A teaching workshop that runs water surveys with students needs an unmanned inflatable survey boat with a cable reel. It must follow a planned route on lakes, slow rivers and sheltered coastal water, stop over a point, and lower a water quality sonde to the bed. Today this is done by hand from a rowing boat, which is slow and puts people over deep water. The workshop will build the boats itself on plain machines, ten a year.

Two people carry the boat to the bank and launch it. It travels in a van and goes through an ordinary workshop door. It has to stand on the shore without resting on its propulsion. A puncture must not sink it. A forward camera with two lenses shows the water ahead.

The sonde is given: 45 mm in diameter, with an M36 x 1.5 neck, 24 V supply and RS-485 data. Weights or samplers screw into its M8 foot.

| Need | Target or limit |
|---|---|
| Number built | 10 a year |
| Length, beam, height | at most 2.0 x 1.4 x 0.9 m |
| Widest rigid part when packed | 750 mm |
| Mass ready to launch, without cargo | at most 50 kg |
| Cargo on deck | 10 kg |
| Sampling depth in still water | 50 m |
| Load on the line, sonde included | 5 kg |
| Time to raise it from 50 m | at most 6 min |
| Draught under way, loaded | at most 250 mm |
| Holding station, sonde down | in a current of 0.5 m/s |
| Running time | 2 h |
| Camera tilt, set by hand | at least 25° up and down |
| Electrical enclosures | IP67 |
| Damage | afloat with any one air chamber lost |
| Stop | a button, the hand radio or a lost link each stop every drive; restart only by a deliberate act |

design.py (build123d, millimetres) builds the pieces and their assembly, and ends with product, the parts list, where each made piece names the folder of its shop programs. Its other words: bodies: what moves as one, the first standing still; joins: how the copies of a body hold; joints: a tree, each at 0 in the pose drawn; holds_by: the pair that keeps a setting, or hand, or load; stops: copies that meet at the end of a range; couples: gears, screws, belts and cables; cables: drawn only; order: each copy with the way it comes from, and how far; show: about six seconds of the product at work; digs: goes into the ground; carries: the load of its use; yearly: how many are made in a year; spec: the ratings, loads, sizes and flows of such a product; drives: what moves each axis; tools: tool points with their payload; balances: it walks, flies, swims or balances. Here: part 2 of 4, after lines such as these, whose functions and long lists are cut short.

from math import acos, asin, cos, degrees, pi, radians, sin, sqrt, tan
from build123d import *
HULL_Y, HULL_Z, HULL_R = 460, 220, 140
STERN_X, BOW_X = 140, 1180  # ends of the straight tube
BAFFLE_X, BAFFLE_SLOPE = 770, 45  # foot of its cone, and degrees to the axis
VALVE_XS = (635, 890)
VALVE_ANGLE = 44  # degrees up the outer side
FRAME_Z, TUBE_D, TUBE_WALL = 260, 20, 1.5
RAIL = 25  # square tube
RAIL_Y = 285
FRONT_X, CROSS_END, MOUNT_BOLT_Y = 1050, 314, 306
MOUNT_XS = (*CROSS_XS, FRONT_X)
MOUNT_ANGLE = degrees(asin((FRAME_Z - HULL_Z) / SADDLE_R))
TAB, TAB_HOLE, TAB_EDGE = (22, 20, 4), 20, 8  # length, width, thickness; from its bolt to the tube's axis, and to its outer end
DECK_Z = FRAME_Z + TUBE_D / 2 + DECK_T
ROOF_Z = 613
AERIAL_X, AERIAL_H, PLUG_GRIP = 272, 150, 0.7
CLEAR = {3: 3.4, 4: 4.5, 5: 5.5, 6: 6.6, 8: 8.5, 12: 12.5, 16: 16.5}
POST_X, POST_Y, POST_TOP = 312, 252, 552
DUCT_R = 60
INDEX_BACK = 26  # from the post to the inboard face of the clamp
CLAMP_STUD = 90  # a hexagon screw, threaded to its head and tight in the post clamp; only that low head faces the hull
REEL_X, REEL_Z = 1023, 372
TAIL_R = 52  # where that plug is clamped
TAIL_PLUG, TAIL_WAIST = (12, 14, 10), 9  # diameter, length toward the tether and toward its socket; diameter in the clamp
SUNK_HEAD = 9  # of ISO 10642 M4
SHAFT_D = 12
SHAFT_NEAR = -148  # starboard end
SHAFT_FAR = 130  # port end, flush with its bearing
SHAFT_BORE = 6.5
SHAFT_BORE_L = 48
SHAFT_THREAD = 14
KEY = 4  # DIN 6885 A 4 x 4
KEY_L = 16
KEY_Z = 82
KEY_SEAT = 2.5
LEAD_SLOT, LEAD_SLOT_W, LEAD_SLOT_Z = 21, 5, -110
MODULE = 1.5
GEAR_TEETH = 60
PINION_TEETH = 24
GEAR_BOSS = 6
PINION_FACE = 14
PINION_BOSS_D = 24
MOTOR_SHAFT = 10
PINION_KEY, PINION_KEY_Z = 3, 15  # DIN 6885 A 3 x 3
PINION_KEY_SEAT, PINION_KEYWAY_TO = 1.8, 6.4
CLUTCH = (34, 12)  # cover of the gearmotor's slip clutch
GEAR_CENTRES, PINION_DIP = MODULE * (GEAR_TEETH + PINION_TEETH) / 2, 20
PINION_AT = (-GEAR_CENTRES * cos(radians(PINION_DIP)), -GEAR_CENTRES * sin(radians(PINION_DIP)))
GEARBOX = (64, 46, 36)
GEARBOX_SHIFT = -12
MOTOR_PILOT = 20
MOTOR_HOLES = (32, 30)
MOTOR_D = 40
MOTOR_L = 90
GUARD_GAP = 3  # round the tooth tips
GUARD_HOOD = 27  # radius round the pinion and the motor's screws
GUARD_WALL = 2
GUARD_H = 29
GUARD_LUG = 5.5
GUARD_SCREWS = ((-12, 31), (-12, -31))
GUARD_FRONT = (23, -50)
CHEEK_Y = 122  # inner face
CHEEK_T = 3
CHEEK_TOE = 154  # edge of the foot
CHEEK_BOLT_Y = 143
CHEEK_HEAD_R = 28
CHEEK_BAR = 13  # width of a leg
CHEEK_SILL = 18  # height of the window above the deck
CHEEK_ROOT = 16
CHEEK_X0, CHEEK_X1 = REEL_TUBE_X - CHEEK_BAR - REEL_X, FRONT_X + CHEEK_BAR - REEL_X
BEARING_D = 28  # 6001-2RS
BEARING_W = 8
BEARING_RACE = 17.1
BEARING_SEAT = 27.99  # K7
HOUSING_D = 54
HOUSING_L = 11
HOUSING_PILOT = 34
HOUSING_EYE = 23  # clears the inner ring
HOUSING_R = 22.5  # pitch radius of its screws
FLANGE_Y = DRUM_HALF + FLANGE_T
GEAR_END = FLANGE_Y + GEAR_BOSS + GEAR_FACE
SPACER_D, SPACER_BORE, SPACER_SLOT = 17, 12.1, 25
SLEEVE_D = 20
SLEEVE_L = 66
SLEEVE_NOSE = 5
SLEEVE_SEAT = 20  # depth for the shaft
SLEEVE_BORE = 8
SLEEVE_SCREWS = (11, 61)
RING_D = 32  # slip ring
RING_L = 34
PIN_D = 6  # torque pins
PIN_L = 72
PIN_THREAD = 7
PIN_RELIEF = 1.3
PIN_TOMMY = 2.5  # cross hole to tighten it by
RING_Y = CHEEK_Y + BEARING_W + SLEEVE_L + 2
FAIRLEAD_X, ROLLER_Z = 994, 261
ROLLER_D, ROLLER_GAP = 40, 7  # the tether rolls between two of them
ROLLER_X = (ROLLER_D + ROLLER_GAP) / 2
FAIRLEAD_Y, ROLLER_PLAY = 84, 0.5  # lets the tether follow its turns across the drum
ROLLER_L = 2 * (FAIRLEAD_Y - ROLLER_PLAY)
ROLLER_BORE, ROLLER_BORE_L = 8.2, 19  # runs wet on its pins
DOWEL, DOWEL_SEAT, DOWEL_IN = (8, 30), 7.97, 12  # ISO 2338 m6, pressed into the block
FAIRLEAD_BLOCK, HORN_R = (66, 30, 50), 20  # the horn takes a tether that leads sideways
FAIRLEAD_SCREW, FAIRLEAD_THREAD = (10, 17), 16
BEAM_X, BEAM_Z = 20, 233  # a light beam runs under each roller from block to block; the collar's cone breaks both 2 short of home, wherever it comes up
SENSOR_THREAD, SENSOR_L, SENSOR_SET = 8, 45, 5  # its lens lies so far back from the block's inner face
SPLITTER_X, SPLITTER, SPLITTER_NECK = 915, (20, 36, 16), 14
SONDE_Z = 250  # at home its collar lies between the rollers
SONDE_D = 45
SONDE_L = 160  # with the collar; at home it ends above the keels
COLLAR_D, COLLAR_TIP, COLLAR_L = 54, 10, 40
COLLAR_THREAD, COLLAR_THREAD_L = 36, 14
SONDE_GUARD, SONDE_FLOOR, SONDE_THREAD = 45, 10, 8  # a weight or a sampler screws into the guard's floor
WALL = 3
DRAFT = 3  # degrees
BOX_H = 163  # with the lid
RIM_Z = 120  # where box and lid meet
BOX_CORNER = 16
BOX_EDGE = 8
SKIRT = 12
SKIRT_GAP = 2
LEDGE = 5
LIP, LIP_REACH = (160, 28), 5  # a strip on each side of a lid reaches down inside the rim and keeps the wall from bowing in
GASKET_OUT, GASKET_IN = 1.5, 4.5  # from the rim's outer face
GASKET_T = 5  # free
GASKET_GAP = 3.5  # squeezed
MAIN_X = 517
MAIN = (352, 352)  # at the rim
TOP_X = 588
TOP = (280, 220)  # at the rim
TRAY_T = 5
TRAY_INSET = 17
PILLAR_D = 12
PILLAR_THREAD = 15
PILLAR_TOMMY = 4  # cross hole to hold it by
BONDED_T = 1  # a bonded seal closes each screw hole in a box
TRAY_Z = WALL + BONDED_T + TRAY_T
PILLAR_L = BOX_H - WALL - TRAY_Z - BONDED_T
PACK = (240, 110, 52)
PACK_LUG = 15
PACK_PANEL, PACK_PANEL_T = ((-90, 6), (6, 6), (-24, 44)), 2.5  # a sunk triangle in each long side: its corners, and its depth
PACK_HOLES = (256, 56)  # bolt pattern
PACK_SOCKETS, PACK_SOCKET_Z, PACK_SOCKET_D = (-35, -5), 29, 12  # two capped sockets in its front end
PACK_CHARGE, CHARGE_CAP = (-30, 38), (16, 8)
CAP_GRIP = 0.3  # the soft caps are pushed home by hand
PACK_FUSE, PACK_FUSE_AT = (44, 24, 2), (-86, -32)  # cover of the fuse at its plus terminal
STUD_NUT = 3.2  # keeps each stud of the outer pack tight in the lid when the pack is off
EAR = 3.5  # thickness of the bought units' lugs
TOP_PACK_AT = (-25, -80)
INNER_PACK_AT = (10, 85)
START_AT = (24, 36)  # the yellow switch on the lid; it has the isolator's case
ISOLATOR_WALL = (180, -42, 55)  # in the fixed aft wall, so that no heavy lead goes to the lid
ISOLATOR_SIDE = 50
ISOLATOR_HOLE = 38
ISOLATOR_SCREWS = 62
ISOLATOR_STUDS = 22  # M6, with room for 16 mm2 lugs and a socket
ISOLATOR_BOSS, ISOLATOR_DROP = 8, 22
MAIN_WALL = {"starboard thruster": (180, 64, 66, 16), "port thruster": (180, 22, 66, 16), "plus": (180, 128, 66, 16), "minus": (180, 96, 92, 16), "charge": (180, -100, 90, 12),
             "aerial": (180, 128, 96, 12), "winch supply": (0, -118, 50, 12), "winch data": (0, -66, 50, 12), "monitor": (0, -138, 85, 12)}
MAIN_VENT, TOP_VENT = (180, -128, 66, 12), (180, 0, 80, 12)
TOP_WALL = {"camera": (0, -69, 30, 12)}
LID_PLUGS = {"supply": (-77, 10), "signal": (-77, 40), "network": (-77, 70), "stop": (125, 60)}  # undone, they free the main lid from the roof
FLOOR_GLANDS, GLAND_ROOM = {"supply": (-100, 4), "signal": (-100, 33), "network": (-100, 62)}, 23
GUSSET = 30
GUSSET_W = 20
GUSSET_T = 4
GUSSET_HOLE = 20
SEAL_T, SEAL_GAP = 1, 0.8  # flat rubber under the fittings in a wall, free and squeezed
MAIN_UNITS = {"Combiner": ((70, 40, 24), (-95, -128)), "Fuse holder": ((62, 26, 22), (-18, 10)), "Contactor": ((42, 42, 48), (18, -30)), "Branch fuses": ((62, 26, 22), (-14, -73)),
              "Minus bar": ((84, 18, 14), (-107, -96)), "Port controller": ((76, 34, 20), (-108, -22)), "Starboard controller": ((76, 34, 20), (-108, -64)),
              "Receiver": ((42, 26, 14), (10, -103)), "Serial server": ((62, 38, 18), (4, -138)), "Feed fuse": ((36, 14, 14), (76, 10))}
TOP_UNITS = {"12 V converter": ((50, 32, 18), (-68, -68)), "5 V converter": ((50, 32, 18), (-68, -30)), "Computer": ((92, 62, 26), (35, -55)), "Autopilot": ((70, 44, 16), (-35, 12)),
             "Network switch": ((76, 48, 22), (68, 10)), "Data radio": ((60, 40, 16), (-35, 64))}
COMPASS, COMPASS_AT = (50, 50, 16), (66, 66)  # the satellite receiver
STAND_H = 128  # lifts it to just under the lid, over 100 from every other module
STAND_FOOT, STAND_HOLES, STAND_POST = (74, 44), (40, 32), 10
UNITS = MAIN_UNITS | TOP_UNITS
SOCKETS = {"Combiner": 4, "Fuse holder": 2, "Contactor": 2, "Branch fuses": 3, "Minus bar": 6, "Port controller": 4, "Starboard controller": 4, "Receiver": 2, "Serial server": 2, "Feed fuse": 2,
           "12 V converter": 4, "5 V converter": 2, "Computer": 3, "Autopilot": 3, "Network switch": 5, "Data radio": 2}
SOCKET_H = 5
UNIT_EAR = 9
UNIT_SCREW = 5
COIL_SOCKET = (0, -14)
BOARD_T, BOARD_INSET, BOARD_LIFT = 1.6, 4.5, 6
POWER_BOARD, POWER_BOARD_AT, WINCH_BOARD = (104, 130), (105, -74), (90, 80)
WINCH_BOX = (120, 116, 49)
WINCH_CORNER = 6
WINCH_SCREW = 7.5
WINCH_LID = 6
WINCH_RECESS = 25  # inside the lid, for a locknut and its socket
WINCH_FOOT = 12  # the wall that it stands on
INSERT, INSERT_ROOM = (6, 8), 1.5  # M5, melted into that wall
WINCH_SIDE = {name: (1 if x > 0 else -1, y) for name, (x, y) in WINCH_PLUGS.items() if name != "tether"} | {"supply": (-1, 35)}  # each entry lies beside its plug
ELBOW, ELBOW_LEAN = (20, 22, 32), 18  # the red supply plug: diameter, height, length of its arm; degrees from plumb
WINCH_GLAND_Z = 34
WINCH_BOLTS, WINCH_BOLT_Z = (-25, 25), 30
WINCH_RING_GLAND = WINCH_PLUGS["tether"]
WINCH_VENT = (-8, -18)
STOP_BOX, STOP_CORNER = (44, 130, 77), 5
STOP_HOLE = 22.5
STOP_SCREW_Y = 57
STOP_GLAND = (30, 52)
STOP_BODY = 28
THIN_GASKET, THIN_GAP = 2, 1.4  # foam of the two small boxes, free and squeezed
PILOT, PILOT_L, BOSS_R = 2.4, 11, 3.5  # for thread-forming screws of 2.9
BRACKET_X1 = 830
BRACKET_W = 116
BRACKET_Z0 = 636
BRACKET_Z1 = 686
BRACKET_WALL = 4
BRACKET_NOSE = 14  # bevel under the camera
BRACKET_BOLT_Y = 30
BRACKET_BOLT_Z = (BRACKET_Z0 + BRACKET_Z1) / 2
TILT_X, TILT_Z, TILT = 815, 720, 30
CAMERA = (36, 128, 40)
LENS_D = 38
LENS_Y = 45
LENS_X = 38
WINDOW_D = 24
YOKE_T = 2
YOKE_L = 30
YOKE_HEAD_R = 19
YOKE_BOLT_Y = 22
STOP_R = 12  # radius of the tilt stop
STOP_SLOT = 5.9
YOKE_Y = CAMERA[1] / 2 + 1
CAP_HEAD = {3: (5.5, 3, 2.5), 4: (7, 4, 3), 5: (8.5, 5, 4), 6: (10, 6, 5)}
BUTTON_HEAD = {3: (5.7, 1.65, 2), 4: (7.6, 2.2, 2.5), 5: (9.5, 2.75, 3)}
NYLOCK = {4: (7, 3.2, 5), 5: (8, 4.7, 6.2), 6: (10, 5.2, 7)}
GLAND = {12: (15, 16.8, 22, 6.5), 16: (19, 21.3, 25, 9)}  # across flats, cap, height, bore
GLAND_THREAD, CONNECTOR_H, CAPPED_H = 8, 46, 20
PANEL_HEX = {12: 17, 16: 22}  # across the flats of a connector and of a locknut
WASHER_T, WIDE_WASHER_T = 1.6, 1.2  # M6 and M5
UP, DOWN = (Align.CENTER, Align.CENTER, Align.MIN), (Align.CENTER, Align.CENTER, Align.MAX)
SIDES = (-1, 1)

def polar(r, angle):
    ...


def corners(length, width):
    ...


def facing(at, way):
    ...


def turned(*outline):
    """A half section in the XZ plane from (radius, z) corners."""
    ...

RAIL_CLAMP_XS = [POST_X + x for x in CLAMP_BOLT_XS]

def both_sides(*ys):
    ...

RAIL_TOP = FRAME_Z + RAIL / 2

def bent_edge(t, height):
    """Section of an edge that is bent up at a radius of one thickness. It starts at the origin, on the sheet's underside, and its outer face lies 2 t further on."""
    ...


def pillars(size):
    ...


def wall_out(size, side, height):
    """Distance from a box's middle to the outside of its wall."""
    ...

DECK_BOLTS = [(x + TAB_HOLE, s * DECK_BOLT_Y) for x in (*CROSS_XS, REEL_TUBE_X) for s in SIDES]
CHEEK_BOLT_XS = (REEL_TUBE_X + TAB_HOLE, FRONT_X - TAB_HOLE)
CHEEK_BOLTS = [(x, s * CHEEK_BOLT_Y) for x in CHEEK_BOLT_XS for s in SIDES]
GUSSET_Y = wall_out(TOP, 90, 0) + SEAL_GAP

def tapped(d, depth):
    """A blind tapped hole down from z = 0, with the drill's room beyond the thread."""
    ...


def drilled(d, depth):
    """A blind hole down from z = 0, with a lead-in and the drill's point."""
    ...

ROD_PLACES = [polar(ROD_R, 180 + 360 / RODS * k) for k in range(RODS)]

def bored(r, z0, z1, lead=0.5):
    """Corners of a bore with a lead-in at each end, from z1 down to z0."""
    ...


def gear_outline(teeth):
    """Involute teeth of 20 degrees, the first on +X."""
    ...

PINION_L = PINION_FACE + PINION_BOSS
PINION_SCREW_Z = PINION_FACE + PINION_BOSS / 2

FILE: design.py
def make_pinion():
    with BuildPart() as pinion:
        extrude(gear_outline(PINION_TEETH), amount=PINION_FACE, dir=(0, 0, 1))
        Cylinder(PINION_BOSS_D / 2, PINION_L, align=UP)
        revolve(turned((0, 0), (0, PINION_L), *bored(MOTOR_SHAFT / 2 + 0.01, 0, PINION_L)), Axis.Z, mode=Mode.SUBTRACT)
        Box(PINION_KEYWAY_TO, PINION_KEY, PINION_L, align=(Align.MIN, Align.CENTER, Align.MIN), mode=Mode.SUBTRACT)
        with Locations(Plane.YZ.offset(PINION_BOSS_D / 2) * Pos(0, PINION_SCREW_Z)):
            Hole(2.5, depth=PINION_BOSS_D / 2)
    return pinion.part


def make_reel_shaft():
    r = SHAFT_D / 2
    with BuildPart() as shaft:
        revolve(turned((0, SHAFT_FAR), (r - 0.5, SHAFT_FAR), (r, SHAFT_FAR - 0.5), (r, SHAFT_NEAR + 0.5), (r - 0.5, SHAFT_NEAR), (SHAFT_BORE / 2, SHAFT_NEAR),
                       (SHAFT_BORE / 2, SHAFT_NEAR + SHAFT_BORE_L), (0, SHAFT_NEAR + SHAFT_BORE_L + 0.3 * SHAFT_BORE)), Axis.Z)
        with Locations((0, 0, SHAFT_FAR)):
            add(tapped(6, SHAFT_THREAD), mode=Mode.SUBTRACT)
        with BuildSketch(Plane.YZ.offset(r - KEY_SEAT)):
            with Locations((0, KEY_Z)):
                SlotOverall(KEY_L, KEY, rotation=90)
        extrude(amount=KEY, mode=Mode.SUBTRACT)
        with BuildSketch(Plane.YZ.offset(1)):
            with Locations((0, LEAD_SLOT_Z)):
                SlotOverall(LEAD_SLOT, LEAD_SLOT_W, rotation=90)
        extrude(amount=r, mode=Mode.SUBTRACT)
    return shaft.part


def make_key(size):
    with BuildPart() as key:
        with BuildSketch(Plane.YZ):
            SlotOverall(KEY_L, size, rotation=90)
        extrude(amount=size)
    return key.part


FAR_SPACER_L, NEAR_SPACER_L = CHEEK_Y - GEAR_END, CHEEK_Y - FLANGE_Y


def spacer(length):
    with BuildPart() as ring:
        revolve(turned((SPACER_D / 2, 0), (SPACER_D / 2, length), *bored(SPACER_BORE / 2, 0, length)), Axis.Z)
    return ring.part


def make_gear_spacer():
    return spacer(FAR_SPACER_L)


def make_lead_spacer():
    with BuildPart() as ring:
        add(spacer(NEAR_SPACER_L))
        with BuildSketch(Plane.YZ):
            with Locations((0, NEAR_SPACER_L / 2)):
                SlotOverall(SPACER_SLOT, LEAD_SLOT_W, rotation=90)
        extrude(amount=SPACER_D, mode=Mode.SUBTRACT)
    return ring.part


def make_ring_sleeve():
    """Holds the shaft against the starboard bearing and turns the slip ring's rotor."""
    nose, r, seat = SPACER_D / 2, SLEEVE_D / 2, SHAFT_D / 2 + 0.01
    with BuildPart() as sleeve:
        revolve(turned((nose, 0), (nose, SLEEVE_NOSE), (r - 0.5, SLEEVE_NOSE), (r, SLEEVE_NOSE + 0.5), (r, SLEEVE_L - 0.5), (r - 0.5, SLEEVE_L), (SLEEVE_BORE / 2 + 0.5, SLEEVE_L),
                       (SLEEVE_BORE / 2, SLEEVE_L - 0.5), (SLEEVE_BORE / 2, SLEEVE_SEAT), (seat, SLEEVE_SEAT), (seat, 0.5), (seat + 0.5, 0)), Axis.Z)
        with Locations(*[Plane.YZ.offset(r) * Pos(0, z) for z in SLEEVE_SCREWS]):
            Hole(2, depth=r)
    return sleeve.part


HOUSING_SCREWS = [polar(HOUSING_R, 45 + 90 * k) for k in range(4)]
TORQUE_PINS = [(s * HOUSING_R, 0) for s in SIDES]
HOUSING_TAPS = HOUSING_SCREWS + TORQUE_PINS


def make_bearing_housing():
    pilot, r, seat = HOUSING_PILOT / 2, HOUSING_D / 2, BEARING_SEAT / 2
    with BuildPart() as housing:
        revolve(turned((pilot - 0.5, 0), (pilot, 0.5), (pilot, CHEEK_T), (r, CHEEK_T), (r, HOUSING_L - 1), (r - 1, HOUSING_L), (HOUSING_EYE / 2, HOUSING_L),
                       (HOUSING_EYE / 2, BEARING_W), (seat, BEARING_W), (seat, 0.5), (seat + 0.5, 0)), Axis.Z)
        with Locations(*HOUSING_TAPS):
            Hole(2)
    return housing.part


def make_bearing_inner():  # balls and seals are drawn as part of the rings
    with BuildPart() as ring:
        Cylinder(BEARING_RACE / 2, BEARING_W, align=UP)
        Hole(SHAFT_D / 2)
    return ring.part


def make_bearing_outer():
    with BuildPart() as ring:
        Cylinder(BEARING_D / 2, BEARING_W, align=UP)
        chamfer(ring.edges().filter_by(GeomType.CIRCLE), 0.3)
        Hole(BEARING_RACE / 2 + 0.05)
        with Locations((0, 0, 0), (0, 0, BEARING_W)):
            Cylinder(HOUSING_EYE / 2, 0.6, mode=Mode.SUBTRACT)
    return ring.part


CHEEK_DROP = DECK_Z - REEL_Z
MOTOR_SCREWS = [(PINION_AT[0] + x, PINION_AT[1] + y) for x, y in corners(*MOTOR_HOLES)]
GUARD_PLACES = [(PINION_AT[0] + x, PINION_AT[1] + y) for x, y in GUARD_SCREWS] + [GUARD_FRONT]


def cheek_outline(drive):
    """A cheek's upright part about the reel's axis, down to its bend."""
    heel, knee = CHEEK_DROP + 2 * CHEEK_T, CHEEK_DROP + CHEEK_ROOT
    with BuildSketch() as frame:
        Polygon((CHEEK_X0, heel), (CHEEK_X1, heel), (CHEEK_X1, knee), (CHEEK_BAR, 0), (-CHEEK_BAR - 4, 0), (CHEEK_X0, knee), align=None)
        Circle(CHEEK_HEAD_R)
        if drive:
            with Locations((PINION_AT[0] - 2, PINION_AT[1] + 1)):
                RectangleRounded(56, 78, 10)
            Polygon((CHEEK_X0, knee), (0, 0), (0, 20), (PINION_AT[0], 8), PINION_AT, align=None)
        with BuildSketch(mode=Mode.SUBTRACT) as window:
            sill = CHEEK_DROP + CHEEK_SILL
            Polygon((CHEEK_X0 + CHEEK_BAR + 6, sill), (CHEEK_X1 - CHEEK_BAR - 1, sill), (CHEEK_BAR - 4, -CHEEK_HEAD_R - 4), (-CHEEK_BAR - 7, -CHEEK_HEAD_R - 4), align=None)
            fillet(window.vertices(), 5)
        Circle(HOUSING_PILOT / 2 + 0.1, mode=Mode.SUBTRACT)
        with Locations(*HOUSING_SCREWS, *MOTOR_SCREWS * drive):
            Circle(CLEAR[4] / 2, mode=Mode.SUBTRACT)
        if drive:
            with Locations(PINION_AT):
                Circle(MOTOR_PILOT / 2 + 0.1, mode=Mode.SUBTRACT)
            with Locations(*GUARD_PLACES):
                Circle(CLEAR[3] / 2, mode=Mode.SUBTRACT)
    return frame.sketch


def cheek(drive):
    """Built about the reel's axis with Y up and the drum's side at z = 0; the foot is bent away from the drum."""
    way = -1 if drive else 1
    with BuildPart() as plate:
        extrude(cheek_outline(drive), amount=CHEEK_T, dir=(0, 0, way))
        bend = Plane((CHEEK_X0, CHEEK_DROP + 2 * CHEEK_T, 0), x_dir=(0, -1, 0), z_dir=(-way, 0, 0))
        extrude(bend * bent_edge(CHEEK_T, CHEEK_TOE - CHEEK_Y), amount=CHEEK_X1 - CHEEK_X0, dir=(1, 0, 0))
        with Locations(*[Plane.XZ.offset(-CHEEK_DROP) * Pos(x - REEL_X, way * (CHEEK_BOLT_Y - CHEEK_Y)) for x in CHEEK_BOLT_XS]):
            Hole(CLEAR[5] / 2, depth=CHEEK_T)
    return plate.part


def make_ring_cheek():
    return cheek(False)


def make_drive_cheek():
    return cheek(True)


def notches(sketch):
    """The corners where two different circles meet."""
    return sketch.vertices().filter_by(lambda v: len({round(e.radius, 3) for e in sketch.edges() if e.distance_to(v) < 0.001}) > 1)


def make_gear_guard():  # stands on the drive cheek round both gears; the drum's flange closes it
    room = (MODULE * (GEAR_TEETH / 2 + 1) + GUARD_GAP, GUARD_HOOD)
    with BuildPart() as guard:
        with BuildSketch() as outline:
            for centre, r in (((0, 0), room[0] + GUARD_WALL), (PINION_AT, room[1] + GUARD_WALL), *[(place, GUARD_LUG) for place in GUARD_PLACES]):
                with Locations(centre):
                    Circle(r)
            fillet(notches(outline.sketch), 2)
        extrude(amount=GUARD_H)
        with BuildSketch(Plane.XY.offset(GUARD_WALL)) as inside:
            Circle(room[0])
            with Locations(PINION_AT):
                Circle(room[1])
            fillet(notches(inside.sketch), 2)
        extrude(amount=GUARD_H - 2 * GUARD_WALL, mode=Mode.SUBTRACT)
        with Locations((0, 0, GUARD_WALL)):
            Cylinder(room[0], GUARD_H, align=UP, mode=Mode.SUBTRACT)
        Hole(CHEEK_HEAD_R)
        with Locations(PINION_AT):
            Cylinder(room[1], GUARD_WALL, align=UP, mode=Mode.SUBTRACT)
        with Locations(*GUARD_PLACES):
            Cylinder(PILOT / 2, PILOT_L, align=UP, mode=Mode.SUBTRACT)
    return guard.part


def make_gearmotor():  # its output points down Z
    length, height, depth = GEARBOX
    with BuildPart() as motor:
        with BuildSketch():
            with Locations((GEARBOX_SHIFT + 2, 0)):
                RectangleRounded(length, height, 5)
        extrude(amount=depth)
        Cylinder(MOTOR_PILOT / 2, 2, align=DOWN)
        Cylinder(CLUTCH[0] / 2, depth + CLUTCH[1], align=UP)
        with Locations(Plane.YZ.offset(GEARBOX_SHIFT + 2 - length / 2) * Pos(0, MOTOR_D / 2 + 1)):
            Cylinder(MOTOR_D / 2, MOTOR_L - 16, align=DOWN)
            Cylinder(MOTOR_D / 2 - 2, MOTOR_L, align=DOWN)
        Cylinder(MOTOR_SHAFT / 2 + 0.03, 40, mode=Mode.SUBTRACT)
        with Locations(*corners(*MOTOR_HOLES)):
            Cylinder(2, 10, align=UP, mode=Mode.SUBTRACT)
    return motor.part


PINION_Y = FLANGE_Y + GEAR_BOSS - 1


def make_gearmotor_shaft():
    out = CHEEK_Y + CHEEK_T - PINION_Y
    with BuildPart() as shaft:
        with Locations((0, 0, -out)):
            Cylinder(MOTOR_SHAFT / 2, out + 19.9, align=UP)
        chamfer(shaft.edges().sort_by(Axis.Z)[0], 0.5)
        with Locations((MOTOR_SHAFT / 2 - PINION_KEY_SEAT, 0, PINION_KEY_Z - out)):
            add(make_key(PINION_KEY), mode=Mode.SUBTRACT)
    return shaft.part


def make_slip_ring():
    with BuildPart() as stator:
        Cylinder(RING_D / 2, RING_L, align=UP)
        chamfer(stator.edges().sort_by(Axis.Z)[-1], 2)
        with BuildSketch():
            SlotCenterToCenter(2 * HOUSING_R, 12)
            with Locations(*TORQUE_PINS):
                SlotOverall(PIN_D + 1, PIN_D + 0.2, mode=Mode.SUBTRACT)
        extrude(amount=3)
        Cylinder(SLEEVE_BORE / 2 + 0.03, 20, align=UP, mode=Mode.SUBTRACT)
    return stator.part


def make_slip_ring_rotor():
    with BuildPart() as rotor:
        with Locations((0, 0, -12)):
            Cylinder(SLEEVE_BORE / 2 - 0.02, 31.9, align=UP)
    return rotor.part


def make_torque_pin():  # keeps the slip ring's case from turning
    r = PIN_D / 2
    with BuildPart() as pin:
        revolve(turned((0, -PIN_THREAD), (1.5, -PIN_THREAD), (2, 0.5 - PIN_THREAD), (2, -PIN_RELIEF), (1.5, -PIN_RELIEF), (1.5, 0), (r, 0), (r, PIN_L - 0.5), (r - 0.5, PIN_L), (0, PIN_L)), Axis.Z)
        with Locations(Plane.YZ * Pos(0, PIN_L / 2)):
            Hole(PIN_TOMMY / 2)
    return pin.part


BLOCK_TOP = FRAME_Z + TUBE_D / 2 - ROLLER_Z
BLOCK_FOOT = BLOCK_TOP - FAIRLEAD_BLOCK[2]
SENSOR_PLACES = [(BEAM_Z - ROLLER_Z, s * BEAM_X) for s in SIDES]


def fairlead_outline():
    """An end block from ahead: X points outboard from its inner face, and Y up from the rollers' axes."""
    with BuildSketch() as outline:
        with Locations((0, BLOCK_FOOT)):
            Rectangle(*FAIRLEAD_BLOCK[1:], align=Align.MIN)
        fillet(outline.vertices().group_by(Axis.Y)[0].sort_by(Axis.X)[0], HORN_R)
    return outline.sketch


def make_fairlead_block():  # hangs under the deck and carries one end of both rollers
    with BuildPart() as block:
        extrude(fairlead_outline(), amount=FAIRLEAD_BLOCK[0] / 2, both=True)
        with Locations(*[facing((0, 0, s * ROLLER_X), (-1, 0, 0)) for s in SIDES]):
            add(drilled(DOWEL_SEAT, DOWEL_IN), mode=Mode.SUBTRACT)
        with Locations(*[facing((FAIRLEAD_SCREW[1], BLOCK_TOP, s * FAIRLEAD_SCREW[0]), (0, 1, 0)) for s in SIDES]):
            add(tapped(5, FAIRLEAD_THREAD), mode=Mode.SUBTRACT)
        with Locations(*[Plane.YZ * Pos(*place) for place in SENSOR_PLACES]):
            Hole(SENSOR_THREAD / 2)
    return block.part


def make_fairlead_roller():
    with BuildPart() as roller:
        Cylinder(ROLLER_D / 2, ROLLER_L)
        chamfer(roller.edges().filter_by(GeomType.CIRCLE), 1)
        with Locations(*[facing((0, 0, s * ROLLER_L / 2), (0, 0, s)) for s in SIDES]):
            add(drilled(ROLLER_BORE, ROLLER_BORE_L), mode=Mode.SUBTRACT)
    return roller.part


def make_home_sensor():  # either end of a light barrier, with its lens at z = 0
    with BuildPart() as sensor:
        Cylinder(SENSOR_THREAD / 2, SENSOR_L, align=UP)
        chamfer(sensor.edges().sort_by(Axis.Z)[0], 0.5)
    return sensor.part


def make_sensor_splitter():  # lies under the deck, and joins the four leads of the light barriers into one that leaves by its neck
    with BuildPart() as splitter:
        Box(*SPLITTER, align=DOWN)
        fillet(splitter.edges().filter_by(Axis.Z), 2)
        Cylinder(6, SPLITTER_NECK, align=UP)
    return splitter.part


def make_sonde_collar():  # the tether's strength member is potted in it; its cone centres it between the rollers
    r, tip, bore = COLLAR_D / 2, COLLAR_TIP / 2, COLLAR_THREAD / 2
    floor = COLLAR_THREAD_L + 1 - COLLAR_L
    with BuildPart() as collar:
        revolve(turned((0, 0), (tip, 0), (r, tip - r), (r, -COLLAR_L), (bore, -COLLAR_L), (bore, floor), (0, floor)), Axis.Z)
    return collar.part


def make_sonde():  # with a slotted guard round its probes
    r, neck, floor = SONDE_D / 2, COLLAR_THREAD_L - COLLAR_L, SONDE_FLOOR - SONDE_L
    with BuildPart() as sonde:
        revolve(turned((0, neck), (COLLAR_THREAD / 2, neck), (COLLAR_THREAD / 2, -COLLAR_L), (r, -COLLAR_L), (r, 3 - SONDE_L), (r - 3, -SONDE_L), (SONDE_THREAD / 2, -SONDE_L),
                       (SONDE_THREAD / 2, floor), (r - 3, floor), (r - 3, floor + SONDE_GUARD), (0, floor + SONDE_GUARD)), Axis.Z)
        with Locations((0, 0, floor + SONDE_GUARD / 2)):
            with PolarLocations(r, 6):
                Box(10, 10, SONDE_GUARD - 10, mode=Mode.SUBTRACT)
        with Locations((0, 0, floor + SONDE_GUARD)):
            with PolarLocations(9, 3):
                Cylinder(5, SONDE_GUARD - 10, align=DOWN)
    return sonde.part


# Boxes, each about the middle of its floor


def drafted(size, grow, z_wide, z_narrow, edge):
    """A drafted block, by grow larger than a box's rim at z_wide, with a round edge at z_narrow."""
    with BuildPart() as block:
        with BuildSketch(Plane.XY.offset(z_wide)):
            RectangleRounded(size[0] + 2 * grow, size[1] + 2 * grow, BOX_CORNER + grow)
        extrude(amount=z_narrow - z_wide, taper=DRAFT)
        fillet(block.edges().group_by(Axis.Z)[-(z_narrow > z_wide)], edge)
    return block.part


def box_room(size, past=0):
    return drafted(size, past * tan(radians(DRAFT)) - WALL, RIM_Z + past, WALL, BOX_EDGE - WALL)


def lid_form(size, lift, past=0):
    """The lid's inside (lift 0) or outside: a skirt round the rim, a ledge for the gasket, a crown."""
    ledge, low = RIM_Z + GASKET_GAP, RIM_Z - SKIRT - past
    with BuildPart() as lid:
        add(drafted(size, SKIRT_GAP + lift + (ledge - low) * tan(radians(DRAFT)), low, ledge + lift, 1.5 + lift))
        add(drafted(size, lift - LEDGE, ledge, BOX_H - WALL + lift, BOX_EDGE - WALL + lift))
    return lid.part


def on_wall(size, side, along, height, *_):
    """A place on the outside of a box's wall, its Z pointing out."""
    return Rot(0, 0, side) * Pos(wall_out(size, side, height), along, height) * Rot(0, 90 + DRAFT, 0)


BRACKET_HOLES = [(0, s * BRACKET_BOLT_Y, BRACKET_BOLT_Z - ROOF_Z, 4) for s in SIDES]
GUSSET_HOLES = [(90 * s, 0, GUSSET_HOLE, 4) for s in SIDES]
PACK_BOLTS = [(TOP_PACK_AT[0] + x, TOP_PACK_AT[1] + y) for x, y in corners(*PACK_HOLES)]
START_SEAT, ISOLATOR_SEAT = Pos(*START_AT, BOX_H), on_wall(MAIN, *ISOLATOR_WALL) * Rot(0, 0, 90)


def switch_bolts(seat):
    return [seat * Pos(s * ISOLATOR_SCREWS / 2, 0) for s in SIDES]


def switch_holes(seat):
    return [(seat, ISOLATOR_HOLE), *[(place, CLEAR[4]) for place in switch_bolts(seat)]]


def floor_holes(places, d):
    return [(facing((x, y, 0), (0, 0, -1)), d) for x, y in places]


def lid_holes(places, d):
    return [(Pos(x, y, BOX_H), d) for x, y in places]


MAIN_BOX_HOLES = floor_holes(pillars(MAIN), CLEAR[5]) + [(on_wall(MAIN, *g), CLEAR[g[3]]) for g in (*MAIN_WALL.values(), MAIN_VENT)] + switch_holes(ISOLATOR_SEAT)
TOP_BOX_HOLES = (floor_holes(pillars(TOP), CLEAR[5]) + floor_holes(FLOOR_GLANDS.values(), CLEAR[12])
                 + [(on_wall(TOP, *g), CLEAR[g[3]]) for g in (*TOP_WALL.values(), TOP_VENT, *BRACKET_HOLES, *GUSSET_HOLES)])
MAIN_LID_HOLES = lid_holes(pillars(MAIN), CLEAR[5]) + lid_holes(LID_PLUGS.values(), CLEAR[12]) + lid_holes(PACK_BOLTS, CLEAR[4]) + switch_holes(START_SEAT)
TOP_LID_HOLES = lid_holes(pillars(TOP), CLEAR[5])


def drilled_shell(outside, inside, holes):
    with BuildPart() as shell:
        add(outside)
        add(inside, mode=Mode.SUBTRACT)
        for place, d in holes:
            with Locations(place):
                Hole(d / 2, depth=WALL + 1)
    return shell.part


def make_main_box():
    return drilled_shell(drafted(MAIN, 0, RIM_Z, 0, BOX_EDGE), box_room(MAIN), MAIN_BOX_HOLES)


def make_top_box():
    return drilled_shell(drafted(TOP, 0, RIM_Z, 0, BOX_EDGE), box_room(TOP), TOP_BOX_HOLES)


def make_main_lid():
    return drilled_shell(lid_form(MAIN, WALL), lid_form(MAIN, 0), MAIN_LID_HOLES)


def make_top_lid():
    return drilled_shell(lid_form(TOP, WALL), lid_form(TOP, 0), TOP_LID_HOLES)


def gasket(size, corner, outer, inner, thickness):
    with BuildPart() as ring:
        with BuildSketch():
            RectangleRounded(size[0] + 2 * outer, size[1] + 2 * outer, corner + outer)
            RectangleRounded(size[0] + 2 * inner, size[1] + 2 * inner, corner + inner, mode=Mode.SUBTRACT)
        extrude(amount=thickness)
    return ring.part


def make_main_gasket():
    return gasket(MAIN, BOX_CORNER, GASKET_OUT, -GASKET_IN, GASKET_T)


def make_top_gasket():
    return gasket(TOP, BOX_CORNER, GASKET_OUT, -GASKET_IN, GASKET_T)


def make_lid_lip():  # cemented inside the lid's crown
    with BuildPart() as lip:
        with BuildSketch():
            RectangleRounded(*LIP, 3, align=(Align.CENTER, Align.MIN))
        extrude(amount=WALL)
    return lip.part


def make_pillar():
    with BuildPart() as pillar:
        Cylinder(PILLAR_D / 2, PILLAR_L, align=UP)
        chamfer(pillar.edges().filter_by(GeomType.CIRCLE), 0.5)
        with Locations((0, 0, PILLAR_L), Rot(180, 0, 0)):
            add(tapped(5, PILLAR_THREAD), mode=Mode.SUBTRACT)
        with Locations(Plane.YZ * Pos(0, PILLAR_L - 2 * PILLAR_THREAD)):
            Hole(PILLAR_TOMMY / 2)
    return pillar.part


def unit_screws(units):
    return [(x + s * (size[0] / 2 + UNIT_SCREW), y) for size, (x, y) in units.values() for s in SIDES]


def board_holes(size):
    return corners(size[0] - 2 * BOARD_INSET, size[1] - 2 * BOARD_INSET)


POWER_BOARD_SCREWS = [(POWER_BOARD_AT[0] + x, POWER_BOARD_AT[1] + y) for x, y in board_holes(POWER_BOARD)]
INNER_PACK_SCREWS = [(INNER_PACK_AT[0] + x, INNER_PACK_AT[1] + y) for x, y in corners(*PACK_HOLES)]
MAIN_TRAY_TAPS = {3: unit_screws(MAIN_UNITS) + POWER_BOARD_SCREWS, 4: INNER_PACK_SCREWS}
STAND_SCREWS = [(COMPASS_AT[0] + x, COMPASS_AT[1] + y) for x, y in corners(*STAND_HOLES)]
COMPASS_SCREWS = [(s * (COMPASS[0] / 2 + UNIT_SCREW), 0) for s in SIDES]
TOP_TRAY_TAPS = {3: unit_screws(TOP_UNITS) + STAND_SCREWS}


def tray_outline(size):
    with BuildSketch() as plate:
        RectangleRounded(size[0] - 2 * TRAY_INSET, size[1] - 2 * TRAY_INSET, 8)
        with Locations(*pillars(size)):
            Circle(CLEAR[5] / 2, mode=Mode.SUBTRACT)
        if size == MAIN:
            with Locations(INNER_PACK_AT):
                RectangleRounded(PACK[0] - 30, PACK[1] - 30, 10, mode=Mode.SUBTRACT)
        else:
            SlotCenterPoint(FLOOR_GLANDS["signal"], FLOOR_GLANDS["network"], GLAND_ROOM + 4, mode=Mode.SUBTRACT)
    return plate.sketch


def tray(size, taps):
    with BuildPart() as plate:
        extrude(tray_outline(size), amount=TRAY_T)
        for d, places in taps.items():
            with Locations(*places):
                Hole(d / 2)
    return plate.part


def make_main_tray():  # spreads the controllers' heat
    return tray(MAIN, MAIN_TRAY_TAPS)


def make_top_tray():
    return tray(TOP, TOP_TRAY_TAPS)

def make_gusset():
    """Its back leans with the top box's wall, and +X points away from the box."""
    lean = GUSSET * tan(radians(DRAFT))
    with BuildPart() as gusset:
        with BuildSketch(Plane.XZ):
            Polygon((0, 0), (GUSSET, 0), (GUSSET, GUSSET_T), (lean + GUSSET_T, GUSSET), (lean, GUSSET), align=None)
        extrude(amount=GUSSET_W / 2, both=True)
        back = GUSSET_T / cos(radians(DRAFT))
        with BuildSketch(Plane.XZ):
            Polygon((back + GUSSET_T * tan(radians(DRAFT)), GUSSET_T), (GUSSET, GUSSET_T), (GUSSET, GUSSET), (lean + back, GUSSET), align=None)
        extrude(amount=GUSSET_W / 2 - GUSSET_T, both=True, mode=Mode.SUBTRACT)
        with Locations((GUSSET_HOLE, 0), Pos(-GUSSET_Y, 0) * Rot(0, 0, -90) * on_wall(TOP, *GUSSET_HOLES[1])):
            Hole(CLEAR[4] / 2)
    return gusset.part


def wall_seal(height, width, holes):
    with BuildPart() as seal:
        with BuildSketch():
            RectangleRounded(height, width, 2)
            with Locations(*[(0, y) for y in holes]):
                Circle(CLEAR[4] / 2, mode=Mode.SUBTRACT)
        extrude(amount=SEAL_T)
    return seal.part


def make_gusset_seal():
    return wall_seal(2 * (GUSSET - GUSSET_HOLE), GUSSET_W, [0])


def make_bracket_seal():
    return wall_seal(BRACKET_Z1 - BRACKET_Z0, BRACKET_W, both_sides(BRACKET_BOLT_Y))


PACK_PLUS, PACK_MINUS, PACK_MONITOR = (-104, -PACK[1] / 2, 20), (-PACK[0] / 2, 0, 30), (100, -PACK[1] / 2, 38)


def make_pack():
    with BuildPart() as pack:
        Box(*PACK, align=UP)
        fillet(pack.edges().filter_by(lambda e: e.center().Z > 1), 7)
        with BuildSketch(*[Plane.XZ.offset(s * PACK[1] / 2) for s in SIDES]):
            Polygon(*PACK_PANEL, align=None)
        extrude(amount=PACK_PANEL_T, both=True, mode=Mode.SUBTRACT)
        with BuildSketch():
            RectangleRounded(PACK[0] + 2 * PACK_LUG, PACK_HOLES[1] + 18, 6)
        extrude(amount=EAR)
        with BuildSketch(Plane.XY.offset(PACK[2])):
            with Locations(PACK_FUSE_AT):
                RectangleRounded(*PACK_FUSE[:2], 4)
        extrude(amount=PACK_FUSE[2])
        with Locations((*PACK_CHARGE, PACK[2])):
            Cylinder(PACK_SOCKET_D / 2, SOCKET_H, align=UP)
        with Locations(*[Plane.YZ.offset(PACK[0] / 2) * Pos(y, PACK_SOCKET_Z) for y in PACK_SOCKETS]):
            Hole(PACK_SOCKET_D / 2, depth=SOCKET_H)
        with Locations(*corners(*PACK_HOLES)):
            Hole(CLEAR[4] / 2)
    return pack.part


def make_charge_cap():
    with BuildPart() as cap:
        Cylinder(CHARGE_CAP[0] / 2, CHARGE_CAP[1], align=UP)
        fillet(cap.edges().sort_by(Axis.Z)[-1], 2)
        Cylinder((PACK_SOCKET_D - CAP_GRIP) / 2, SOCKET_H, align=UP, mode=Mode.SUBTRACT)
    return cap.part


def make_socket_cap():
    with BuildPart() as cap:
        Cylinder((PACK_SOCKET_D + CAP_GRIP) / 2, SOCKET_H + 1, align=UP)
        chamfer(cap.edges().sort_by(Axis.Z)[-1], 1)
    return cap.part


def rotary_switch():
    with BuildPart() as switch:
        Box(ISOLATOR_SIDE, ISOLATOR_SIDE, 42, align=UP)
        fillet(switch.edges().filter_by(lambda e: e.center().Z > 1), 5)
        with BuildSketch():
            SlotCenterToCenter(ISOLATOR_SCREWS, 14)
        extrude(amount=EAR)
        with Locations((0, 0, 42)):
            Cylinder(17, 6, align=UP)
            Box(10, 38, 20, align=UP)
        Cylinder(ISOLATOR_HOLE / 2 - 0.3, ISOLATOR_BOSS, align=DOWN)
        with GridLocations(ISOLATOR_SCREWS, 0, 2, 1):
            Hole(CLEAR[4] / 2)
    return switch.part


def make_isolator():
    with BuildPart() as switch:
        add(rotary_switch())
        Box(2, ISOLATOR_STUDS, ISOLATOR_DROP, align=DOWN)
        with GridLocations(ISOLATOR_STUDS, 0, 2, 1):
            Cylinder(3, ISOLATOR_DROP, align=DOWN)
    return switch.part


def make_start_switch():
    with BuildPart() as switch:
        add(rotary_switch())
        Box(ISOLATOR_STUDS, 10, ISOLATOR_DROP, align=DOWN)  # contact block
    return switch.part


def make_isolator_seal():  # the start switch has one too
    with BuildPart() as seal:
        with BuildSketch():
            RectangleRounded(ISOLATOR_SIDE, ISOLATOR_SIDE, 5)
            SlotCenterToCenter(ISOLATOR_SCREWS, 14)
            Circle(ISOLATOR_HOLE / 2, mode=Mode.SUBTRACT)
            with GridLocations(ISOLATOR_SCREWS, 0, 2, 1):
                Circle(CLEAR[4] / 2, mode=Mode.SUBTRACT)
        extrude(amount=SEAL_T)
    return seal.part


def sockets(name):
    """Where a module's terminals stand on its top."""
    length, count = UNITS[name][0][0] - 2, SOCKETS[name]
    return [(length * ((k + 0.5) / count - 0.5), 0) for k in range(count)] + [COIL_SOCKET] * (name == "Contactor")


def module(size, terminals):
    """A bought module with two ears, and its terminals on top."""
    length, width, height = size
    with BuildPart() as unit:
        with BuildSketch():
            Circle(length / 2) if length == width else RectangleRounded(length, width, 3)
        extrude(amount=height)
        chamfer(unit.edges().group_by(Axis.Z)[-1], 1)
        with BuildSketch():
            RectangleRounded(length + 2 * UNIT_EAR, 12, 3)
        extrude(amount=EAR)
        for x, y in terminals:
            with Locations((x, y, height)):
                Box(9, 9, SOCKET_H, align=UP)
        with GridLocations(length + 2 * UNIT_SCREW, 0, 2, 1):
            Hole(CLEAR[3] / 2)
    return unit.part


def make_unit(name):
    return module(UNITS[name][0], sockets(name))


def make_satellite_receiver():  # its lead leaves at the side, so that the aerial sees the sky
    return module(COMPASS, [])


def make_compass_stand():  # two posts and a web on a foot
    with BuildPart() as stand:
        with BuildSketch():
            RectangleRounded(*STAND_FOOT, 4)
            with Locations(*corners(*STAND_HOLES)):
                Circle(CLEAR[3] / 2, mode=Mode.SUBTRACT)
        extrude(amount=WALL)
        with BuildSketch():
            Rectangle(COMPASS[0] + 2 * UNIT_SCREW, WALL)
            with Locations(*COMPASS_SCREWS):
                Circle(STAND_POST / 2)
        extrude(amount=STAND_H)
        with BuildSketch(Plane.YZ):
            Polygon((-STAND_FOOT[1] / 2, WALL), (STAND_FOOT[1] / 2, WALL), (WALL, STAND_H), (-WALL, STAND_H), align=None)
        extrude(amount=WALL / 2, both=True)
        with Locations(*[(x, y, STAND_H) for x, y in COMPASS_SCREWS]):
            Hole(PILOT / 2, depth=PILOT_L)
    return stand.part


def board(size):
    with BuildPart() as pcb:
        with BuildSketch():
            Rectangle(*size)
            with Locations(*board_holes(size)):
                Circle(1.6, mode=Mode.SUBTRACT)
        extrude(amount=BOARD_T)
    return pcb.part


def make_power_board():  # fuses, stop circuit and signal plugs
    return board(POWER_BOARD)


def make_winch_board():  # controller and motor bridge
    return board(WINCH_BOARD)


WINCH_SCREWS = corners(WINCH_BOX[0] - 2 * WINCH_SCREW, WINCH_BOX[1] - 2 * WINCH_SCREW)
WINCH_BOARD_Z, WINCH_LID_Z = WALL + BOARD_LIFT + 2, WINCH_BOX[2] + THIN_GAP


def winch_side(side, y):
    return facing((side * WINCH_BOX[0] / 2, y, WINCH_GLAND_Z), (side, 0, 0))


def make_winch_box():
    """Lies on its back, with the opening up; its -Y wall stands on the deck."""
    length, width, depth = WINCH_BOX
    with BuildPart() as box:
        with BuildSketch():
            RectangleRounded(length, width, WINCH_CORNER)
        extrude(amount=depth)
        with BuildSketch(Plane.XY.offset(WALL)):
            RectangleRounded(length - 2 * WALL, width - 2 * WALL, WINCH_CORNER - WALL)
            with Locations(*corners(length - 2 * WALL, width - 2 * WALL)):
                RectangleRounded(18, 18, 4, mode=Mode.SUBTRACT)
            with Locations((0, -width / 2)):
                Rectangle(length, 2 * WINCH_FOOT, mode=Mode.SUBTRACT)
        extrude(amount=depth, mode=Mode.SUBTRACT)
        with Locations(*WINCH_SCREWS):
            Cylinder(BOSS_R, WINCH_LID_Z, align=UP)
        with Locations(*board_holes(WINCH_BOARD)):
            Cylinder(BOSS_R, WINCH_BOARD_Z, align=UP)
        with Locations(*[(x, y, WINCH_LID_Z) for x, y in WINCH_SCREWS]):
            Hole(PILOT / 2, depth=PILOT_L)
        with Locations(*[(x, y, WINCH_BOARD_Z) for x, y in board_holes(WINCH_BOARD)]):
            Hole(PILOT / 2, depth=WINCH_BOARD_Z - 2)
        with Locations(*[winch_side(*g) for g in WINCH_SIDE.values()]):
            Hole(CLEAR[12] / 2, depth=WALL)
        with Locations(*[facing((x, -width / 2, WINCH_BOLT_Z), (0, -1, 0)) for x in WINCH_BOLTS]):
            Hole(INSERT[0] / 2, depth=INSERT[1] + INSERT_ROOM)
    return box.part


def make_winch_lid():
    with BuildPart() as lid:
        with BuildSketch():
            RectangleRounded(*WINCH_BOX[:2], WINCH_CORNER)
        extrude(amount=WINCH_LID)
        chamfer(lid.edges().group_by(Axis.Z)[-1], 1.5)
        with Locations(*WINCH_SCREWS):
            Hole(CLEAR[3] / 2)
        with Locations(*[Pos(*at) * Rot(180, 0, 0) for at in (WINCH_RING_GLAND, WINCH_VENT)]):
            CounterBoreHole(CLEAR[12] / 2, WINCH_RECESS / 2, WINCH_LID - WALL)
    return lid.part


def make_winch_gasket():
    return gasket(WINCH_BOX, WINCH_CORNER, 0, -WALL, THIN_GASKET)


STOP_GLAND_PLACE = facing((-STOP_BOX[0] / 2, *STOP_GLAND), (-1, 0, 0))


def make_stop_box():
    """The roof closes its top, and its two bosses set the squeeze of the gasket."""
    length, width, height = STOP_BOX
    screws = [(0, s * STOP_SCREW_Y, height) for s in SIDES]
    with BuildPart() as box:
        with BuildSketch():
            RectangleRounded(length, width, STOP_CORNER)
        extrude(amount=height - THIN_GAP)
        chamfer(box.edges().group_by(Axis.Z)[0], 0.5)
        with BuildSketch(Plane.XY.offset(WALL)):
            RectangleRounded(length - 2 * WALL, width - 2 * WALL, STOP_CORNER - WALL)
            with GridLocations(0, width - 2 * WALL, 1, 2):
                RectangleRounded(10, 20, 4, mode=Mode.SUBTRACT)
        extrude(amount=height, mode=Mode.SUBTRACT)
        Hole(STOP_HOLE / 2)
        with Locations(*screws):
            Cylinder(BOSS_R, THIN_GAP, align=DOWN)
            Hole(PILOT / 2, depth=PILOT_L)
        with Locations(STOP_GLAND_PLACE):
            Hole(CLEAR[12] / 2, depth=WALL)
    return box.part


def make_stop_gasket():
    return gasket(STOP_BOX, STOP_CORNER, 0, -WALL, THIN_GASKET)


def make_stop_button():  # fits the 22 mm panel hole of IEC 60947-5-1
    with BuildPart() as button:
        with Locations((0, 0, 16)):
            Cylinder(20, 14, align=UP)
        fillet(button.edges().sort_by(Axis.Z)[-1], 9)
        revolve(turned((0, -STOP_BODY), (10, -STOP_BODY), (10, -14), (11, -14), (11, 0), (14.5, 0), (14.5, 9), (9, 11), (9, 17), (0, 17)), Axis.Z)
    return button.part


# Camera, about its tilt axis


def make_camera_bracket():
    """In the top box's coordinates; open underneath."""
    z0, z1, x1, t = BRACKET_Z0 - ROOF_Z, BRACKET_Z1 - ROOF_Z, BRACKET_X1 - TOP_X, BRACKET_WALL
    back0, back1 = (wall_out(TOP, 0, z) + SEAL_GAP for z in (z0, z1))
    with BuildPart() as bracket:
        with BuildSketch(Plane.XZ):
            Polygon((back0, z0), (x1, z0), (x1, z1), (back1, z1), align=None)
        extrude(amount=BRACKET_W / 2, both=True)
        chamfer(bracket.edges().filter_by(Axis.Z).group_by(Axis.X)[-1], 3)
        with BuildSketch(Plane.XZ):
            inside = t / cos(radians(DRAFT))
            Polygon((back0 + inside, z0), (x1 - t, z0), (x1 - t, z1 - t), (wall_out(TOP, 0, z1 - t) + SEAL_GAP + inside, z1 - t), align=None)
        extrude(amount=BRACKET_W / 2 - t, both=True, mode=Mode.SUBTRACT)
        with Locations((x1, 0, z0)):
            Box(BRACKET_NOSE, BRACKET_W, BRACKET_NOSE, rotation=(0, 45, 0), mode=Mode.SUBTRACT)
        with Locations(*[(TILT_X - TOP_X, s * YOKE_BOLT_Y, z1) for s in SIDES], *[on_wall(TOP, *h) * Pos(0, 0, t + SEAL_GAP) for h in BRACKET_HOLES]):
            Hole(CLEAR[4] / 2, depth=t + 1)
    return bracket.part


YOKE_DROP = BRACKET_Z1 - TILT_Z


def yoke_ear():
    """An ear about the tilt axis, down to its bend. The curved slot limits the tilt."""
    swing = TILT - degrees((STOP_SLOT - CAP_HEAD[3][0]) / 2 / STOP_R)
    with BuildSketch() as ear:
        Circle(YOKE_HEAD_R)
        Rectangle(YOKE_L, -YOKE_DROP - 2 * YOKE_T, align=(Align.CENTER, Align.MAX))
        Circle(CLEAR[5] / 2, mode=Mode.SUBTRACT)
        SlotArc(Edge.make_circle(STOP_R, start_angle=90 - swing, end_angle=90 + swing), STOP_SLOT, mode=Mode.SUBTRACT)
    return ear.sketch


def make_camera_yoke():
    with BuildPart() as yoke:
        with BuildSketch(Plane.YZ):
            with Locations((0, YOKE_DROP)):
                RectangleRounded(2 * (YOKE_Y + YOKE_T), 10 * YOKE_T, 2 * YOKE_T, align=(Align.CENTER, Align.MIN))
            with Locations((0, YOKE_DROP + YOKE_T)):
                RectangleRounded(2 * YOKE_Y, 10 * YOKE_T, YOKE_T, align=(Align.CENTER, Align.MIN), mode=Mode.SUBTRACT)
        extrude(amount=YOKE_L / 2, both=True)
        split(bisect_by=Plane.XY.offset(YOKE_DROP + 2 * YOKE_T), keep=Keep.BOTTOM)
        for side in SIDES:
            extrude(Plane.XZ.offset(-side * YOKE_Y) * yoke_ear(), amount=YOKE_T, dir=(0, side, 0))
        with Locations(*[(0, s * YOKE_BOLT_Y) for s in SIDES]):
            Hole(CLEAR[4] / 2)
    return yoke.part


def make_camera():
    length, width, height = CAMERA
    with BuildPart() as camera:
        Box(*CAMERA)
        fillet(camera.edges().filter_by(Axis.Y), 4)
        with Locations(*[Plane.YZ.offset(LENS_X) * Pos(s * LENS_Y, 0) for s in SIDES]):
            Cylinder(LENS_D / 2 - 3, LENS_X - length / 2, align=DOWN)
            Cylinder(LENS_D / 2, 10, align=DOWN)
            Hole(WINDOW_D / 2, depth=3)
        with Locations(*[facing((0, s * width / 2, 0), (0, s, 0)) for s in SIDES]):
            Hole(2.5, depth=10)
        with Locations(facing((0, -width / 2, STOP_R), (0, -1, 0))):
            Hole(1.5, depth=8)
        with Locations(facing((0, 0, -height / 2), (0, 0, -1))):
            Hole(6.35 / 2, depth=7)  # 1/4-20 tripod socket
    return camera.part


def make_camera_window():
    with BuildPart() as window:
        Cylinder(WINDOW_D / 2 - 0.05, 2, align=UP)
    return window.part


def make_knob():
    with BuildPart() as knob:
        with BuildSketch(Plane.XY.offset(6)):
            Circle(11)
            with PolarLocations(12.5, 6):
                Circle(3.5, mode=Mode.SUBTRACT)
        extrude(amount=9)
        Cylinder(5, 6, align=UP)
        Cylinder(2.5, 12, align=DOWN)
    return knob.part


# Standard parts


def hexagon(flats):
    with BuildSketch() as sketch:
        RegularPolygon(flats / 2, 6, major_radius=False)
    return sketch.sketch


def make_screw(heads, d, length):
    head, height, key = heads[d]
    with BuildPart() as screw:
        Cylinder(head / 2, height, align=UP)
        if heads is BUTTON_HEAD:
            chamfer(screw.edges().sort_by(Axis.Z)[-1], 0.75 * height)
        Cylinder(d / 2, length, align=DOWN)
        chamfer(screw.edges().sort_by(Axis.Z)[0], 0.12 * d)
        extrude(Pos(0, 0, height) * hexagon(key), amount=-0.55 * height, mode=Mode.SUBTRACT)
    return screw.part


def make_sunk_screw(length):
    with BuildPart() as screw:
        revolve(turned((0, -length), (1.6, -length), (2, 0.4 - length), (2, 2 - SUNK_HEAD / 2), (SUNK_HEAD / 2, 0), (0, 0)), Axis.Z)
        extrude(hexagon(2.5), amount=-1.8, mode=Mode.SUBTRACT)
    return screw.part


def make_clamp_stud():
    with BuildPart() as screw:
        extrude(hexagon(10), amount=4)
        revolve(turned((0, 0), (6, 0), (6, 3.3), (5, 4), (0, 4)), Axis.Z, mode=Mode.INTERSECT)
        Cylinder(3, CLAMP_STUD, align=DOWN)
        chamfer(screw.edges().sort_by(Axis.Z)[0], 0.6)
    return screw.part


def make_set_screw(d, length):
    with BuildPart() as screw:
        Cylinder(d / 2, length, align=DOWN)
        chamfer(screw.edges().sort_by(Axis.Z)[0], 0.12 * d)
        extrude(hexagon(d / 2), amount=-length / 2.5, mode=Mode.SUBTRACT)
    return screw.part


def make_tapping_screw(length):
    with BuildPart() as screw:
        revolve(turned((0, -length), (0.3, -length), (1.45, 2.3 - length), (1.45, 0), (2.75, 0), (2.75, 1.4), (1.8, 2.4), (0, 2.4)), Axis.Z)
        with Locations((0, 0, 2.4), Pos(0, 0, 2.4) * Rot(0, 0, 90)):
            Box(3, 0.7, 1.3, align=DOWN, mode=Mode.SUBTRACT)
    return screw.part


def make_nylock(d):
    flats, body, height = NYLOCK[d]
    with BuildPart() as nut:
        extrude(hexagon(flats), amount=body)
        Cylinder(0.46 * flats, height, align=UP)
        Hole(d / 2)
    return nut.part


def make_thin_nut(d, flats, height):
    with BuildPart() as nut:
        extrude(hexagon(flats), amount=height)
        Hole(d / 2)
    return nut.part


def make_washer(bore, d, thickness):
    with BuildPart() as washer:
        Cylinder(d / 2, thickness, align=UP)
        Hole(bore / 2)
    return washer.part


def make_rod(d, length):
    with BuildPart() as rod:
        Cylinder(d / 2, length, align=DOWN)
        chamfer(rod.edges().filter_by(GeomType.CIRCLE), 0.6)
    return rod.part


def make_dowel():
    with BuildPart() as dowel:
        Cylinder(DOWEL[0] / 2, DOWEL[1], align=UP)
        chamfer(dowel.edges().filter_by(GeomType.CIRCLE), 0.8)
    return dowel.part


def make_insert():
    with BuildPart() as insert:
        Cylinder(INSERT[0] / 2, INSERT[1], align=DOWN)
        Hole(2.5)
    return insert.part


def make_gland(thread):
    flats, cap, height, bore = GLAND[thread]
    with BuildPart() as gland:
        revolve(turned((0, -GLAND_THREAD), (thread / 2, -GLAND_THREAD), (thread / 2, 5.5), (cap / 2, 5.5), (cap / 2, height - 5), (thread / 2, height), (0, height)), Axis.Z)
        extrude(hexagon(flats), amount=3.5)
        Hole(bore / 2)
    return gland.part


def make_connector(thread, height=CONNECTOR_H):  # a panel socket and its screw plug or cap, drawn mated as one piece
    r = thread / 2
    with BuildPart() as connector:
        revolve(turned((0, -GLAND_THREAD), (r, -GLAND_THREAD), (r, 8), (r + 1.5, 8), (r + 1.5, CAPPED_H), (0, CAPPED_H)), Axis.Z)
        extrude(hexagon(PANEL_HEX[thread]), amount=4)
        if height > CAPPED_H:
            revolve(turned((0, CAPPED_H), (r + 0.5, CAPPED_H), (r + 0.5, height - 10), (r - 2, height), (0, height)), Axis.Z)
    return connector.part


ELBOW_AXIS = Pos(0, 0, ELBOW[1] - 8) * Rot(0, 90, 0)


def make_elbow_connector():  # a panel socket and its angled plug, whose lead leaves along X, drawn mated as one piece
    d, height, arm = ELBOW
    with BuildPart() as connector:
        add(make_connector(12, CAPPED_H))
        with Locations((0, 0, height)):
            Cylinder(d / 2, 16, align=DOWN)
        fillet(connector.edges().sort_by(Axis.Z)[-1], 3)
        with Locations(ELBOW_AXIS):
            Cone(7.5, 5, arm, align=UP)
    return connector.part


def make_vent():
    with BuildPart() as vent:
        extrude(hexagon(17), amount=4)
        Cylinder(8, 8, align=UP)
        chamfer(vent.edges().sort_by(Axis.Z)[-1], 1.5)
        Cylinder(6, GLAND_THREAD + 1, align=DOWN)
    return vent.part


# Places

HULLS = [Pos(0, s * HULL_Y, HULL_Z) for s in SIDES]
STERNS, BAFFLES = ([hull * Pos(x, 0, 0) for hull in HULLS] for x in (STERN_X, BAFFLE_X))
VALVE_SIDES = [hull * Rot(s * (VALVE_ANGLE - 90), 0, 0) for hull, s in zip(HULLS, SIDES)]
VALVES = [side * Pos(x, 0, 0) for side in VALVE_SIDES for x in VALVE_XS]
MOUNTS = [hull * Pos(x, 0, 0) * Rot(s * (90 - MOUNT_ANGLE), 0, 0) for hull, s in zip(HULLS, SIDES) for x in MOUNT_XS]
AFT_MOUNTS, FRONT_MOUNTS = MOUNTS[0:2] + MOUNTS[3:5], MOUNTS[2::3]
MOUNT_BOLTS = [(x, s * MOUNT_BOLT_Y) for s in SIDES for x in MOUNT_XS]
TUBE_TOP, TUBE_BOTTOM = FRAME_Z + TUBE_D / 2, FRAME_Z - TUBE_D / 2
TAB_BOTTOM = TUBE_TOP - TAB[2]
TABS = [Pos(x, y, FRAME_Z) * Rot(0, 0, 180 if x > REEL_X else 0) for x, y in DECK_BOLTS + CHEEK_BOLTS]  # the front tube's two point aft
FLIP, ON_SEAL, ON_BONDED, ON_WASHER = Rot(180, 0, 0), Pos(0, 0, SEAL_GAP), Pos(0, 0, BONDED_T), Pos(0, 0, WASHER_T)
THRUSTERS = [Pos(POST_X, s * POST_Y, DUCT_R) for s in SIDES]
POST_CLAMPS, INDEX_CLAMPS = ([Pos(POST_X, s * POST_Y, FRAME_Z) * Rot(90 + 90 * s * half, 0, 0) for s in SIDES] for half in (1, -1))
CLAMP_NUTS, PLUNGERS = ([facing((x, s * (POST_Y - INDEX_BACK), FRAME_Z), (0, -s, 0)) for s in SIDES for x in xs] for xs in (RAIL_CLAMP_XS, [POST_X]))
CLAMP_STUDS = [facing((x, s * (RAIL_Y + RAIL / 2), FRAME_Z), (0, s, 0)) for s in SIDES for x in RAIL_CLAMP_XS]
AERIAL = Pos(AERIAL_X, -RAIL_Y, RAIL_TOP)
FAIRLEAD_BLOCKS = [Plane((FAIRLEAD_X, s * FAIRLEAD_Y, ROLLER_Z), x_dir=(0, s, 0), z_dir=(s, 0, 0)).location for s in SIDES]
ROLLERS = [facing((FAIRLEAD_X + s * ROLLER_X, 0, ROLLER_Z), (0, 1, 0)) for s in SIDES]
ROLLER_PINS = [facing((FAIRLEAD_X + x, s * (FAIRLEAD_Y + DOWEL_IN), ROLLER_Z), (0, -s, 0)) for s in SIDES for x in both_sides(ROLLER_X)]
RECEIVERS, EMITTERS = ([block * facing((SENSOR_SET, *place), (1, 0, 0)) for block in FAIRLEAD_BLOCKS] for place in SENSOR_PLACES)  # the two beams run opposite ways
SENSOR_SPLITTER, SONDE = Pos(SPLITTER_X, 0, TUBE_TOP), Pos(FAIRLEAD_X, 0, SONDE_Z)
REEL = Plane((REEL_X, 0, REEL_Z), x_dir=(1, 0, 0), z_dir=(0, 1, 0)).location
REEL_ENDS = [REEL * FLIP, REEL]
ROD_ENDS = [end * Pos(x, y, z) for end, z in zip(REEL_ENDS, (FLANGE_Y, GEAR_END)) for x, y in ROD_PLACES]
TAIL = REEL_ENDS[0] * Pos(-TAIL_R, 0, FLANGE_Y)
TETHER_PLUG = TAIL * Pos(0, 0, TAIL_PLUG[0] / 2) * Rot(-90, 0, 0)
LEAD_SOCKET = TETHER_PLUG * Pos(0, 0, TAIL_PLUG[2])
CHEEKS = [Pos(0, s * CHEEK_Y, 0) * REEL * FLIP for s in SIDES]
MOTOR = Pos(PINION_AT[0], CHEEK_Y + CHEEK_T, PINION_AT[1]) * REEL
MESH, GEAR_RATIO = 180 - PINION_DIP, GEAR_TEETH / PINION_TEETH
PINION_SPIN = Rot(0, 0, MESH + 180 + MESH % (360 / GEAR_TEETH) * GEAR_RATIO + 180 / PINION_TEETH)
PINION = Pos(PINION_AT[0], PINION_Y, PINION_AT[1]) * REEL * PINION_SPIN
SLEEVE = REEL_ENDS[0] * Pos(0, 0, CHEEK_Y + BEARING_W) * Rot(0, 0, 90)
SLIP_RING = REEL_ENDS[0] * Pos(0, 0, RING_Y)
MAIN_BOX, TOP_BOX = Pos(MAIN_X, 0, DECK_Z), Pos(TOP_X, 0, ROOF_Z)
BOXES = [(MAIN_BOX, MAIN), (TOP_BOX, TOP)]
PILLARS = [box * Pos(x, y, 0) for box, size in BOXES for x, y in pillars(size)]
LIP_PLACE = Pos((LIP_REACH + GASKET_GAP) * tan(radians(DRAFT)) - LEDGE, 0, RIM_Z - LIP_REACH) * Rot(0, -DRAFT, 0) * Plane.YZ.location * Rot(0, 180, 0)
LIPS = [box * Rot(0, 0, 90 * k) * Pos(size[k % 2] / 2, 0) * LIP_PLACE for box, size in BOXES for k in range(4)]
TOP_PACK, INNER_PACK = MAIN_BOX * Pos(*TOP_PACK_AT, BOX_H + STUD_NUT), MAIN_BOX * Pos(*INNER_PACK_AT, TRAY_Z)
ISOLATOR, START = (MAIN_BOX * seat * ON_SEAL for seat in (ISOLATOR_SEAT, START_SEAT))
UNIT_PLACES = {name: (MAIN_BOX if name in MAIN_UNITS else TOP_BOX) * Pos(*at, TRAY_Z) for name, (_, at) in UNITS.items()}
STAND = TOP_BOX * Pos(*COMPASS_AT, TRAY_Z)
SATELLITE = STAND * Pos(0, 0, STAND_H)
